Our laboratory customers store, freeze, heat and spin small liquid samples, and caps get lost or swapped between samples. We want to offer a single-use 2 mL conical screw cap microtube whose cap stays with its tube.

1. Volume is 10 million a year. Cost should be no more than 4 US cents each, assembled, bagged and sterile.
2. It holds 2.0 mL when closed. The last drop must gather where a pipette tip reaches it. 1000 microlitre tips need a passage 7 mm across, down to the conical end.
3. It hangs from the rim of existing holes: 11.0 mm in rotors, up to 11.6 mm in racks. It need not stand.
4. Closed, it is 45 to 48 mm long, to suit existing lids and boxes. There is room for a head 15 mm across and, on one side only, for parts up to 14 mm from the tube's axis.
5. It survives 17,000 x g, full, in a 45 degree fixed-angle rotor.
6. Closed and full, it stays tight at -90 °C, at 100 °C in a heating block, and under the 0.95 bar pressure difference of air transport.
7. The open cap stays attached, swings clear of the mouth and bears a 10 N pull. Expect 20 openings.
8. Gloved fingers close it in at most 1.5 turns with at most 250 N mm. A careless 500 N mm must not strip it.
9. The sample is visible through the wall. Surfaces are free of release agent. The outside is wiped with 70% ethanol or dilute bleach. Customers do not autoclave, wash or reuse it.
10. Empty mass is at most 2 g, to limit waste and freight.
11. The top of the cap can take an optional colour marker.

# The design

**What the brief asks of a small tube**

Three loads matter. A full tube weighs about 3.6 g, so at 17,000 x g it pulls 0.0036 × 17,000 × 9.81 = 600 N, of which 425 N acts along the axis in a 45 degree rotor. Heating a closed, full tube to 100 °C expands the trapped air and adds steam. I design for 2 bar, which also covers air transport. Careless fingers put 500 N mm on the thread.

**Keeping the cap without winding up its strap**

Moulding tube, strap and cap as one piece would save assembly, but a fixed strap must follow the cap's turns. At 1.25 turns round a 13 mm cap it would wrap 51 mm, and the brief allows parts only 14 mm from the axis. It would also force one material on both sides of the seal.

So there are two pieces: a tube, and a cap moulded together with a strap and a ring. The ring swivels in a groove on the tube and follows the cap round. A separate strap would add another 10 million pieces to make and fit, which the 4 cent aim does not favour.

**Two millilitres inside an 11 mm hole**

The barrel tapers from 10.25 to 9.9 mm outside and its wall is 0.87 to 0.98 mm. A 1.2 mm wall in the same outline would leave about 1.9 mL below the cap's seal. As drawn there are 2.2 mL below the sealing lip and 2.3 mL in all. The spare 0.3 mL is there for freezing. The narrowest barrel bore, just above the rounded knuckle of the cone, is about 8.0 mm. The cone, about 90 degrees, leads the last drop to a floor 1.6 mm across.

The tube is medical polypropylene: translucent, stiff enough for the heating block and resistant to the wipes. Polystyrene is clearer but softens near 95 °C.

**Sealing without relying on torque**

A flat rim seal is simplest, but with a 2 mm pitch an eighth of a turn back opens a 0.25 mm gap. An O-ring tolerates that, at the price of another piece to buy and fit. I choose a lip on the cap, 2.5 mm long and about 0.6 mm thick, that plugs the tube's bore. Its band is 8.8 mm across in an 8.65 mm bore, a squeeze of 0.15 mm. With limits of +0.05/-0.04 mm on the band and +0.04/-0.05 mm on the bore, the squeeze stays between 0.07 and 0.25 mm. Inside pressure pushes the lip outward, onto the bore.

The band touches the tapered mouth 1.2 mm before the cap is home. That keeps the seal through the first 220 degrees of opening (about 170 for the loosest pair), and then vents the tube while the thread still holds.

The cap is high-density polyethylene. It is softer than the tube, so the lip conforms, and it stays tough in the freezer, where a polypropylene strap would be brittle. It does not bear autoclaving, which the brief excludes. The roof is 1.2 mm thick inside the lip. As a simply supported disc at 2 bar it sees 1.29 × 0.2 × (3.65/1.2)² = 2.4 MPa.

**A thread that pulls straight**

One right-hand start of 2 mm pitch closes in 1.25 turns and 2.5 mm. The ridges overlap by 0.4 mm a side over about 1.2 turns. A 70 N clamp on symmetrical 40 degree flanks would push the skirt outward with 70 × tan 40° = 59 N. A buttress with 15 degree load flanks cuts that to 19 N.

At 250 N mm, lip drag takes about 80. The remaining 170 N mm, over 2.4 N mm per newton for thread and rim friction, gives the 70 N clamp. On 16 mm² of flank that is 4.4 MPa; at 500 N mm it is about 11 MPa. The stop is the tube's rim against the cap's roof. The skirt ends 1.1 mm above the flange, so it cannot bottom first.

For grip, the cap has 44 fine flutes between two plain lands. A recess in its top, 11.35 mm across behind an 11.2 mm bead, takes a thin colour disc. It is only 1 mm deep, since a 1.6 mm recess would take 0.6 mm from the barrel.

**Ring, bead and strap**

The ring's 10.3 mm bore turns on a 10.1 mm seat. A 10.9 mm bead below catches it by 0.3 mm a side and still passes the 11.0 mm hole. A ramp under the bead lets the ring snap on with 6% stretch.

The ring also rests on the hole's edge and carries the tube. Between that edge and the 12.1 mm step above it there are 20 mm² of bearing, so the spin load gives 425/20 = 21 MPa. The seat's wall has 22.9 mm² and sees 19 MPa. Its corners are rounded, as is the inside of the knuckle above the cone.

The strap is 2 mm wide and 0.35 mm thick round the fold, thickening to 0.7 mm at its roots. The fold strains it by 0.175/1.675 = 10%, so it takes a set. A 0.7 mm strap throughout, folded to the same outside radius, would strain by 23%.

**Moulding ten million of each**

Both pieces are injection moulded. With 32 cavities and a 10 second cycle, the tubes take about 870 machine hours a year. With 16 cavities and 8 seconds, the caps take about 1,400.

The tube is gated on its flat tip. A polished core forms bore and rim without a seam. Two slides form thread, flange, seat and bead, and leave a narrow matt band below the bead. The bore tapers for release, except for 1.5 mm where the lip seals.

The cap is moulded with the strap flat and the ring beside it. The core for the inside thread unscrews, so the thread runs up into the roof. The pin inside the lip draws first, so that the lip can give. Two small pads on the strap serve the ejectors.

**Putting it together**

No parts are bought in. The tube's tip goes through the ring, and the ring is pushed up over the bead. The strap is folded, the cap screwed to its stop, and the ring follows. Samples are leak tested. The tubes are bagged closed and gamma sterilised, since the cap rules out steam.

**Check against the brief**

1. Cost: not costed. Two mouldings, no separate seal and simple assembly serve it, but moulding, assembly, bagging and sterilising must be priced against the 4 cents before release.
2. Volume and access: met, 2.2 mL below the lip and about 8.0 mm at the narrowest part of the barrel.
3. Holes: to be tested. At nominal size the tube passes and hangs in both, but the bead has only 0.05 mm a side in a rotor hole and must be gauged. If the moulded spread exceeds that, the bead must shrink, and holds the ring less.
4. Envelope: met. It is 47.8 mm long, the head is 13.25 mm across, and the strap reaches 12.1 mm from the axis.
5. Spin: to be tested. The average stresses are below yield, but I expect local peaks above it if the tube hangs free. The rating relies on a hole that supports the wall, yet the barrel has 0.4 to 0.55 mm of play a side in a rotor hole. Bending and liquid pressure must be worked out with that play; if the wall yields, it must thicken.
6. Tightness: to be tested, hot and cold. In deep cold the lip shrinks more than the bore, and the loosest pair keeps hardly any squeeze. In the heating block the lip relaxes. The squeeze left after both must be worked out; if it is too small, the lip's band must grow. Also, 2.0 mL of water freezes to about 2.18 mL. In a barrel 1.8 mm shorter that would nearly fill the closed space: 0.2 mL of air would be squeezed to 0.02 mL, at about 9 bar, where I design for 2. As drawn, 0.3 mL of air is squeezed to 0.12 mL, at about 1.5 bar, which leaves some room for the plastic's own shrinkage. The length must be checked against the depth of existing holes, and full tubes must be frozen to -90 °C. There is no pressure relief, so a hot tube must cool before opening.
7. Tether: to be tested. Half a turn about the fold puts the cap's near edge 13 mm from the tube's axis, clear of the mouth. A strap with a set pulls it back, though; if the cap won't rest clear, the strap must lengthen. At 10 N the strap sees 10/0.7 = 14 MPa, but the ring's hold on the bead and the 20 openings need proof.
8. Closing: turns met, at 1.25. Torque is to be tested; I expect about 200 N mm at the stop. Stripping at 500 N mm is also to be tested.
9. Visibility and wipes: met by the materials. Cleanliness relies on moulding without release agent.
10. Mass: met, about 1.6 g.
11. Colour marker: met, with a recess for a disc.

One more risk is the ring, which fills through the thin strap and needs high injection pressure. Filling must be calculated before the mould is cut; if it falls short, the strap must thicken.

design.py (build123d, millimetres) builds the pieces and their assembly, and ends with product, the parts list, where each made piece names the folder of its shop programs. Its other words: bodies: what moves as one, the first standing still; joints: a tree, each at 0 in the pose drawn; after: joints that move first; holds_by: the pair that keeps a setting, or hand, or load; flexible: thin and springy; stops: copies that meet at the end of a range; loops: pins that close a linkage; springs: their two ends; order: each copy with the way it comes from, and how far; show: about six seconds of the product at work; stands: false if it is held, hung or bolted down; set: formed after fitting; comes_out: pulls right out; tube: a soft hose that may be pinched shut; limbs: a latch, tab or flap that bends as part of its piece; yearly: how many are made in a year; spec: the ratings, loads, sizes and flows of such a product; lead: screwed in along its way; tolerances: datums, sizes and fits that matter, by piece.

FILE: design.py
from math import degrees, pi, radians, tan

from build123d import *


# Tube, from the tip up. Barrel, bead and flange: tube 2, screw-cap kind, for an 11.0 rotor hole.
TUBE_L, WALL = 45.8, 0.9  # long enough to leave air over 2.0 mL that has frozen
TIP_D, TIP_R = 3.2, 1
CONE_H, CONE_R = 3.3, 1.2
KNUCKLE_R = 3  # inside, where the spun liquid bends the wall most
BARREL_LOW_D, BARREL_D = 9.9, 10.25
BAND_D, BAND_Z = 10.35, 34.7
BEAD_D, BEAD_H, RAMP_H = 10.9, 0.5, 0.45
SEAT_D, SEAT_Z, SEAT_R = 10.1, 36.4, 0.3  # the ring's seat
STEP_D, STEP_H = 12.1, 0.4
FLANGE_D, FLANGE_T, FLANGE_Z, FLANGE_R = 13, 1.2, 37.7, 0.15
NECK_D = 10.2
BORE_LOW_D = 7.95
BORE_D, MOUTH_W, MOUTH_H = 8.65, 0.2, 1.4  # sealing bore and its lead-in
BORE_L = 1.5  # the sealing bore is parallel this far below its lead-in
ROOT_R = 0.2

THREAD_D, PITCH, TURNS = 11.25, 2, 1.25
THREAD_Z, THREAD_START, THREAD_TURNS = 38.2, 180, 3.25  # the neck's ridge grows out of the flange
CAP_TURNS = 2.2  # the cap's ridge runs up into the roof, so that its core can unscrew
CREST_W, LOAD_FLANK, BACK_FLANK, FLANK_PLAY, FOOT = 0.45, 15, 40, 0.02, 0.1
RUN_OUT_R, NECK_RUN_OUT, CAP_RUN_OUT, RUN_OUT_TURNS = 1.5, 55, 40, 0.07
THREAD_PLAY = 0.25  # on the diameter, over both crests
CAP_CREST_D, CHANNEL_D = NECK_D + THREAD_PLAY, THREAD_D + THREAD_PLAY

# Cap, from its lower edge up.
CAP_Z, CAP_H = 40, 7.8
EDGE_D, EDGE_H = 12.5, 0.7
RIBS, RIB_D, RIB_TOP_D, RIB_TOP, RIB_END = 52, 13.25, 13, 6.9, 0.45  # RIBS counts the places under the lands too
FLUTE_R, FLUTE_TOP_R = 0.2, 0.28
LAND_FLUTES = 4  # flutes left out at each plain land
TOP_D, RIM_R = 12.6, 0.3
RECESS_D, RECESS_H = 11.35, 1
RIM_BORE_D, RIM_H = 11.2, 0.5  # bead inside the rim, for a colour disc
SKIRT_BORE_D, LEAD_D, LEAD_H = 11.6, 12, 0.5  # the skirt's bore and its lead-in
ROOF_D, ROOF_CHAMFER = 10.7, 0.35  # where the tube's rim lands
ROOF_PAD = 0.2  # the roof is thicker inside the lip, where the pressure bears
LIP_L, LIP_BORE_D, LIP_D = 2.5, 7.3, 8.55
SEAL_D, SEAL_DEPTH, SEAL_W = 8.8, 2.1, 0.4  # the lip's band is 0.15 over the bore
SEAL_LOOSER, SEAL_TIGHTER = 0.04, 0.05  # limits on the diameters of band and bore
DRAFT = 1
ROOF_Z = TUBE_L - CAP_Z

# Tether: the ring turns on its seat, between bead and flange.
RING_D, RING_T, RING_Z = 12.7, 0.7, 36.5
RING_BORE_D, RING_LEAD = SEAT_D + 0.2, 0.2  # the bead catches it by 0.3 a side
STRAP_W, FLARE = 2, 30  # the strap flares into skirt and ring
STRAP_T = 0.35  # both legs taper to this, and the whole fold keeps it
ROOT_X, BEND_X, BEND_Z, BEND_R = 6.9, 10.25, 38.65, 1.85  # BEND_R is the outside of the fold
PAD_D, PAD_TOP_D, PAD_ANGLE = 1.2, 0.9, 72  # two ejector pads inside the fold break up a thin wall too long to mould
MID_R = BEND_R - STRAP_T / 2
FLAT_SPAN = 2 * BEND_X + pi * MID_R  # cap's axis to ring's axis, as moulded


def corners(section, *places):
    """The corners of a half section that lie at the given (diameter, height)."""
    return [section.vertices().sort_by_distance((d / 2, z, 0))[0] for d, z in places]


def ridge(crest_d, root_d, turns, run_out):
    """A thread ridge, load flank down, that starts on +X at z = 0 and at its top runs out into the wall."""
    out = 1 if crest_d > root_d else -1
    foot_r, high = root_d / 2 - out * FOOT, abs(crest_d - root_d) / 2 + FOOT
    with BuildPart() as thread:
        with BuildLine():
            Helix(PITCH, PITCH * turns, crest_d / 2)
        with BuildSketch(Plane.XZ):
            Polygon((crest_d / 2, -CREST_W / 2), (crest_d / 2, CREST_W / 2), (foot_r, CREST_W / 2 + high * tan(radians(BACK_FLANK))),
                    (foot_r, -CREST_W / 2 - high * tan(radians(LOAD_FLANK))), align=None)
        sweep(is_frenet=True)
        pivot = Vector(root_d / 2 - out * RUN_OUT_R, 0).rotate(Axis.Z, 360 * turns)
        revolve(thread.faces().filter_by(GeomType.PLANE).sort_by(Axis.Z)[-1], Axis(pivot, (0, 0, out)), run_out)
    return thread.part


def root():
    """The strap's flared root, sunk into the wall of skirt or ring."""
    half = STRAP_W / 2 + ROOT_X * tan(radians(FLARE))
    with BuildPart() as flare:
        with BuildSketch():
            Polygon((-ROOT_X, STRAP_W / 2), (-ROOT_X, -STRAP_W / 2), (0, -half), (0, half), align=None)
            Circle((LEAD_D + STEP_D) / 4, mode=Mode.SUBTRACT)
        extrude(amount=RING_T)
    return flare.part


def ring():
    """The tether's ring, bevelled inside and outside on the side that faces the flange."""
    with BuildPart() as hoop:
        with BuildSketch(Plane.XZ):
            Polygon((RING_BORE_D / 2, 0), (RING_D / 2, 0), (RING_D / 2, RING_T / 2), (STEP_D / 2, RING_T),
                    (RING_BORE_D / 2 + RING_LEAD, RING_T), (RING_BORE_D / 2, RING_T - RING_LEAD), align=None)
        revolve(axis=Axis.Z)
        add(root())
    return hoop.part


def strap(folded):
    """The strap from root to root: two tapered legs, and between them the thin stretch that makes the fold."""
    bend, ring_z = Vector(-BEND_X, BEND_Z - CAP_Z), RING_Z - CAP_Z
    with BuildPart() as band:
        with BuildSketch(Plane.XZ):
            if folded:
                with BuildLine():
                    outer, inner = CenterArc(bend, BEND_R, 90, 180), CenterArc(bend, BEND_R - STRAP_T, 90, 180)
                    Polyline(outer @ 0, (-ROOT_X, RING_T), (-ROOT_X, 0), inner @ 0)
                    Polyline(inner @ 1, (-ROOT_X, ring_z + RING_T), (-ROOT_X, ring_z), outer @ 1)
                make_face()
            else:
                leg = [(-ROOT_X, RING_T), (-ROOT_X, 0), (-BEND_X, RING_T - STRAP_T)]
                Polygon(*leg, *[(-FLAT_SPAN - x, z) for x, z in reversed(leg)], align=None)
        extrude(amount=STRAP_W / 2, both=True)
        for angle in (PAD_ANGLE, -PAD_ANGLE):
            on_fold = Pos(bend.X, 0, bend.Y) * Rot(0, 90 + angle, 0) * Pos(0, 0, -MID_R)
            on_flat = Pos(MID_R * radians(angle) - FLAT_SPAN / 2, 0, RING_T - STRAP_T / 2) * Rot(180, 0, 0)
            with Locations(on_fold if folded else on_flat):
                Cone(PAD_D / 2, PAD_TOP_D / 2, RING_T - STRAP_T / 2, align=(Align.CENTER, Align.CENTER, Align.MIN))
    return band.part


def make_tube():
    flange_top, seat_top, bead_z = FLANGE_Z + FLANGE_T, FLANGE_Z - STEP_H, SEAT_Z - BEAD_H
    inset = WALL * tan(radians(45 / 2))
    with BuildPart() as tube:
        with BuildSketch(Plane.XZ) as section:
            Polygon((0, 0), (TIP_D / 2, 0), (BARREL_LOW_D / 2, CONE_H), (BARREL_D / 2, BAND_Z),  # cone, barrel
                    (BAND_D / 2, BAND_Z), (BAND_D / 2, bead_z - RAMP_H),  # matt band
                    (BEAD_D / 2, bead_z), (BEAD_D / 2, SEAT_Z), (SEAT_D / 2, SEAT_Z), (SEAT_D / 2, seat_top),  # bead, seat
                    (STEP_D / 2, seat_top), (STEP_D / 2, FLANGE_Z), (FLANGE_D / 2, FLANGE_Z), (FLANGE_D / 2, flange_top),  # flange
                    (NECK_D / 2, flange_top), (NECK_D / 2, TUBE_L),  # neck
                    (BORE_D / 2 + MOUTH_W, TUBE_L), (BORE_D / 2, TUBE_L - MOUTH_H),  # mouth
                    (BORE_D / 2, TUBE_L - MOUTH_H - BORE_L),  # sealing bore
                    (BORE_LOW_D / 2, CONE_H + inset), (TIP_D / 2 - inset, WALL), (0, WALL), align=None)
            fillet(corners(section, (TIP_D, 0), (TIP_D - 2 * inset, WALL)), TIP_R)
            fillet(corners(section, (BARREL_LOW_D, CONE_H)), CONE_R)
            fillet(corners(section, (BORE_LOW_D, CONE_H + inset)), KNUCKLE_R)
            fillet(corners(section, (FLANGE_D, FLANGE_Z), (FLANGE_D, flange_top)), FLANGE_R)
            fillet(corners(section, (SEAT_D, seat_top)), SEAT_R)
            fillet(corners(section, (SEAT_D, SEAT_Z), (STEP_D, FLANGE_Z), (NECK_D, flange_top)), ROOT_R)
        revolve(axis=Axis.Z)
        with Locations(Pos(0, 0, THREAD_Z) * Rot(0, 0, THREAD_START)):
            add(ridge(THREAD_D, NECK_D, THREAD_TURNS, NECK_RUN_OUT))
    return tube.part


def make_cap(folded=True):
    """The cap with its strap and ring: folded as on the tube, or flat as it leaves the mould."""
    lean = tan(radians(DRAFT))
    floor_z, pad_z, seal_z = CAP_H - RECESS_H, ROOF_Z - ROOF_PAD, ROOF_Z - SEAL_DEPTH
    with BuildPart() as cap:
        with BuildSketch(Plane.XZ) as section:
            Polygon((LEAD_D / 2, 0), (EDGE_D / 2, 0), (RIB_D / 2, EDGE_H), (RIB_TOP_D / 2, RIB_TOP),  # skirt
                    (TOP_D / 2, RIB_TOP + RIB_END), (TOP_D / 2 - (CAP_H - RIB_TOP) * lean, CAP_H),  # smooth band
                    (RIM_BORE_D / 2, CAP_H), (RIM_BORE_D / 2, CAP_H - RIM_H), (RECESS_D / 2, CAP_H - RIM_H - ROOT_R),  # rim
                    (RECESS_D / 2, floor_z), (0, floor_z), (0, pad_z),  # recess, roof
                    (LIP_BORE_D / 2, pad_z), (LIP_BORE_D / 2 + LIP_L * lean, ROOF_Z - LIP_L), (LIP_D / 2, ROOF_Z - LIP_L),  # lip
                    (SEAL_D / 2, seal_z), (SEAL_D / 2, seal_z + SEAL_W), (LIP_D / 2, seal_z + 2 * SEAL_W),  # sealing band
                    (LIP_D / 2, ROOF_Z), (ROOF_D / 2, ROOF_Z), (CHANNEL_D / 2, ROOF_Z - ROOF_CHAMFER),  # channel
                    (SKIRT_BORE_D / 2, LEAD_H), align=None)
            fillet(corners(section, (TOP_D, CAP_H)), RIM_R)
            fillet(corners(section, (RECESS_D, floor_z), (LIP_BORE_D, pad_z), (LIP_D, ROOF_Z)), ROOT_R)
        revolve(axis=Axis.Z)

        # Inside thread: it winds down from the roof, and bears under the top turns of the neck's ridge
        top = THREAD_TURNS + RUN_OUT_TURNS - TURNS + CAP_TURNS
        under = CREST_W + (THREAD_D - CAP_CREST_D) / 2 * tan(radians(LOAD_FLANK)) + FLANK_PLAY
        with Locations(Pos(0, 0, THREAD_Z + top * PITCH - under - CAP_Z) * Rot(0, 0, THREAD_START + 360 * top) * Rot(180, 0, 0)):
            add(ridge(CAP_CREST_D, CHANNEL_D, CAP_TURNS, CAP_RUN_OUT))

        # Flutes between the grip ribs, from each plain land round to the other
        step = 360 / RIBS
        for land in (90, 270):
            with Locations((0, 0, (EDGE_H + CAP_H) / 2)):
                with PolarLocations(RIB_D / 2, RIBS // 2 - LAND_FLUTES, land + (LAND_FLUTES + 1) / 2 * step, 180 - LAND_FLUTES * step):
                    Cone(FLUTE_R, FLUTE_TOP_R, CAP_H - EDGE_H, mode=Mode.SUBTRACT)

        # Tether
        add([root(), strap(folded)])
        with Locations(Pos(0, 0, RING_Z - CAP_Z) if folded else Pos(-FLAT_SPAN, 0, RING_T) * Rot(0, 180, 0)):
            add(ring())
    return cap.part


if __name__ == "__main__":
    assembly = Compound(children=[
        Location((0, 0, 0)) * make_tube(),  # Tube-1
        Location((0, 0, CAP_Z)) * make_cap(),  # Cap-1
    ])

UNSCREWED, ASIDE, SHOWN = 360 * TURNS, 180, 140
LEVEL_ARM = 2000  # ring and cap stay parallel while the fold opens: the one turns about a point far out
FOLD = [PAD_D / 4 - BEND_X, 0, BEND_Z + BEND_R]  # the thin end of the upper leg
RING_MID = RING_Z + RING_T / 2
SEAL_MID = TUBE_L - SEAL_DEPTH + SEAL_W / 2
HOT_BAR = 2  # air and steam in a full tube that is shut and brought to 100 C
GRIP = [0, -RIB_D / 2, CAP_Z + CAP_H / 2]
HANDS = {"grip": "cap", "at": GRIP, "hold": "Tube-1", "source": "worked"}
RACK = {"mate": "tube 2 hole", "grip": "Cap-1", "at": GRIP, "by": ["weight"], "source": "worked"}

product = {
    "name": "2 mL conical microtube with tethered screw cap",
    "yearly": 10_000_000,
    # The tube is hazy and the cap milky translucent; only the cap's strap, ring and lip flex
    "pieces": {"Tube": {"folder": "tube", "material": "PP medical", "finish": "clear"},
               "Cap": {"folder": "cap", "material": "HDPE", "finish": "#dedcd5 plastic", "flexible": True, "set": True}},
    "bodies": {"tube": ["Tube-1"], "closure": ["Cap-1"]},
    "joints": [{"name": "screw", "type": "screw", "on": "tube", "moves": "closure", "at": [0, 0, TUBE_L], "axis": [0, 0, 1],
                "pitch": PITCH, "range": [0, UNSCREWED], "comes_out": True, "holds_by": ["cap", "Tube-1"]}],
    # Once unscrewed, the cap lifts off the neck and swings aside in one move, about the strap's fold
    "limbs": [{"name": "cap", "of": "Cap-1", "box": [[FOLD[0], -RIB_D, BEND_Z - CAP_Z], [RIB_D, RIB_D, CAP_H + 1]],
               "at": FOLD, "axis": [0, -1, 0], "range": [0, ASIDE], "after": {"screw": UNSCREWED}},
              {"name": "ring", "of": "Cap-1", "box": [[-ROOT_X, -RING_D, RING_Z - CAP_Z - 1], [RING_D, RING_D, BEND_Z - CAP_Z]],
               "at": [-LEVEL_ARM, 0, RING_MID], "axis": [0, 1, 0], "range": [0, degrees(TURNS * PITCH / LEVEL_ARM)]}],
    # The ring swivels, level, in its seat; the strap bends between it and the cap
    "loops": [{"between": ["ring", "tube"], "at": [0, 0, RING_MID], "axis": [0, 0, 1]}],
    "springs": [{"copy": "Cap-1", "from": ["cap", FOLD], "to": ["ring", [-ROOT_X, 0, RING_MID]]}],
    "stops": [{"joint": "screw", "at": 0, "between": ["cap", "Tube-1"]}],
    # The ring goes on first, up over the tip and the bead (6% stretch); then the strap is folded and the cap screwed down.
    "order": [{"put": ["Tube-1"]},
              {"put": ["Cap-1"], "path": [[0, 0, TURNS * PITCH], [0, 0, CAP_H]], "lead": PITCH, "at": [0, 0, TUBE_L]}],
    "show": [{"move": {"screw": UNSCREWED}, "seconds": 2}, {"move": {"screw": UNSCREWED, "cap": SHOWN}, "seconds": 1.2},
             {"move": {"screw": UNSCREWED, "cap": 0}, "seconds": 1.2}, {"move": {"screw": 0}, "seconds": 2}],
    "stands": False,
    "tolerances": {"Cap": {"features": [{"at": [SEAL_D / 2, 0, SEAL_MID - CAP_Z], "size": [-SEAL_LOOSER, SEAL_TIGHTER]}]},
                   "Tube": {"features": [{"at": [BORE_D / 2, 0, SEAL_MID], "size": [-SEAL_TIGHTER, SEAL_LOOSER]}]}},
    "spec": {
        "size": [BEND_X + BEND_R + RIB_D / 2, RIB_D, CAP_Z + CAP_H], "grams": 1.6, "mates": [["Tube-1", "tube 2"]],
        "wetted": ["Tube-1", "Cap-1"], "meets": ["water", "ethanol", "bleach"], "range_c": [-90, 100], "bar": HOT_BAR, "rcf": 17000,
        "loads": [{"in": "Tube-1", "bar": HOT_BAR}, {"joint": "screw", "newton_metres": 0.25}],
        "acts": [
            {"act": "tube from hole", "from": 0, "to": RING_Z, **RACK, "curve": [[0, 0.016], [RING_Z, 0.016]]},
            {"act": "screw cap open", "joint": "screw", "from": 0, "to": UNSCREWED, **HANDS, "by": [["cap", "Tube-1"]],
             "curve": [[0, 110], [20, 80], [130, 80], [220, 2], [UNSCREWED, 1]]},
            # A strap that was stored folded pulls the cap back; a fresh one springs partway open
            {"act": "lift cap and swing it aside", "joint": "cap", "from": 0, "to": ASIDE, **HANDS, "by": ["cap"],
             "curve": [[0, 0], [60, 0.1], [ASIDE, 0.15]]},
            {"act": "swing cap back", "joint": "cap", "from": ASIDE, "to": 0, **HANDS, "by": ["cap"],
             "curve": [[ASIDE, -0.15], [60, 0], [0, 0.1]]},
            {"act": "screw cap close", "joint": "screw", "from": UNSCREWED, "to": 0, **HANDS, "by": [["cap", "Tube-1"]],
             "curve": [[UNSCREWED, 1], [220, 2], [130, 80], [20, 80], [0, 200]]},
            {"act": "tube into hole", "from": RING_Z, "to": 0, **RACK, "curve": [[RING_Z, -0.016], [0, -0.016]]}]},
}
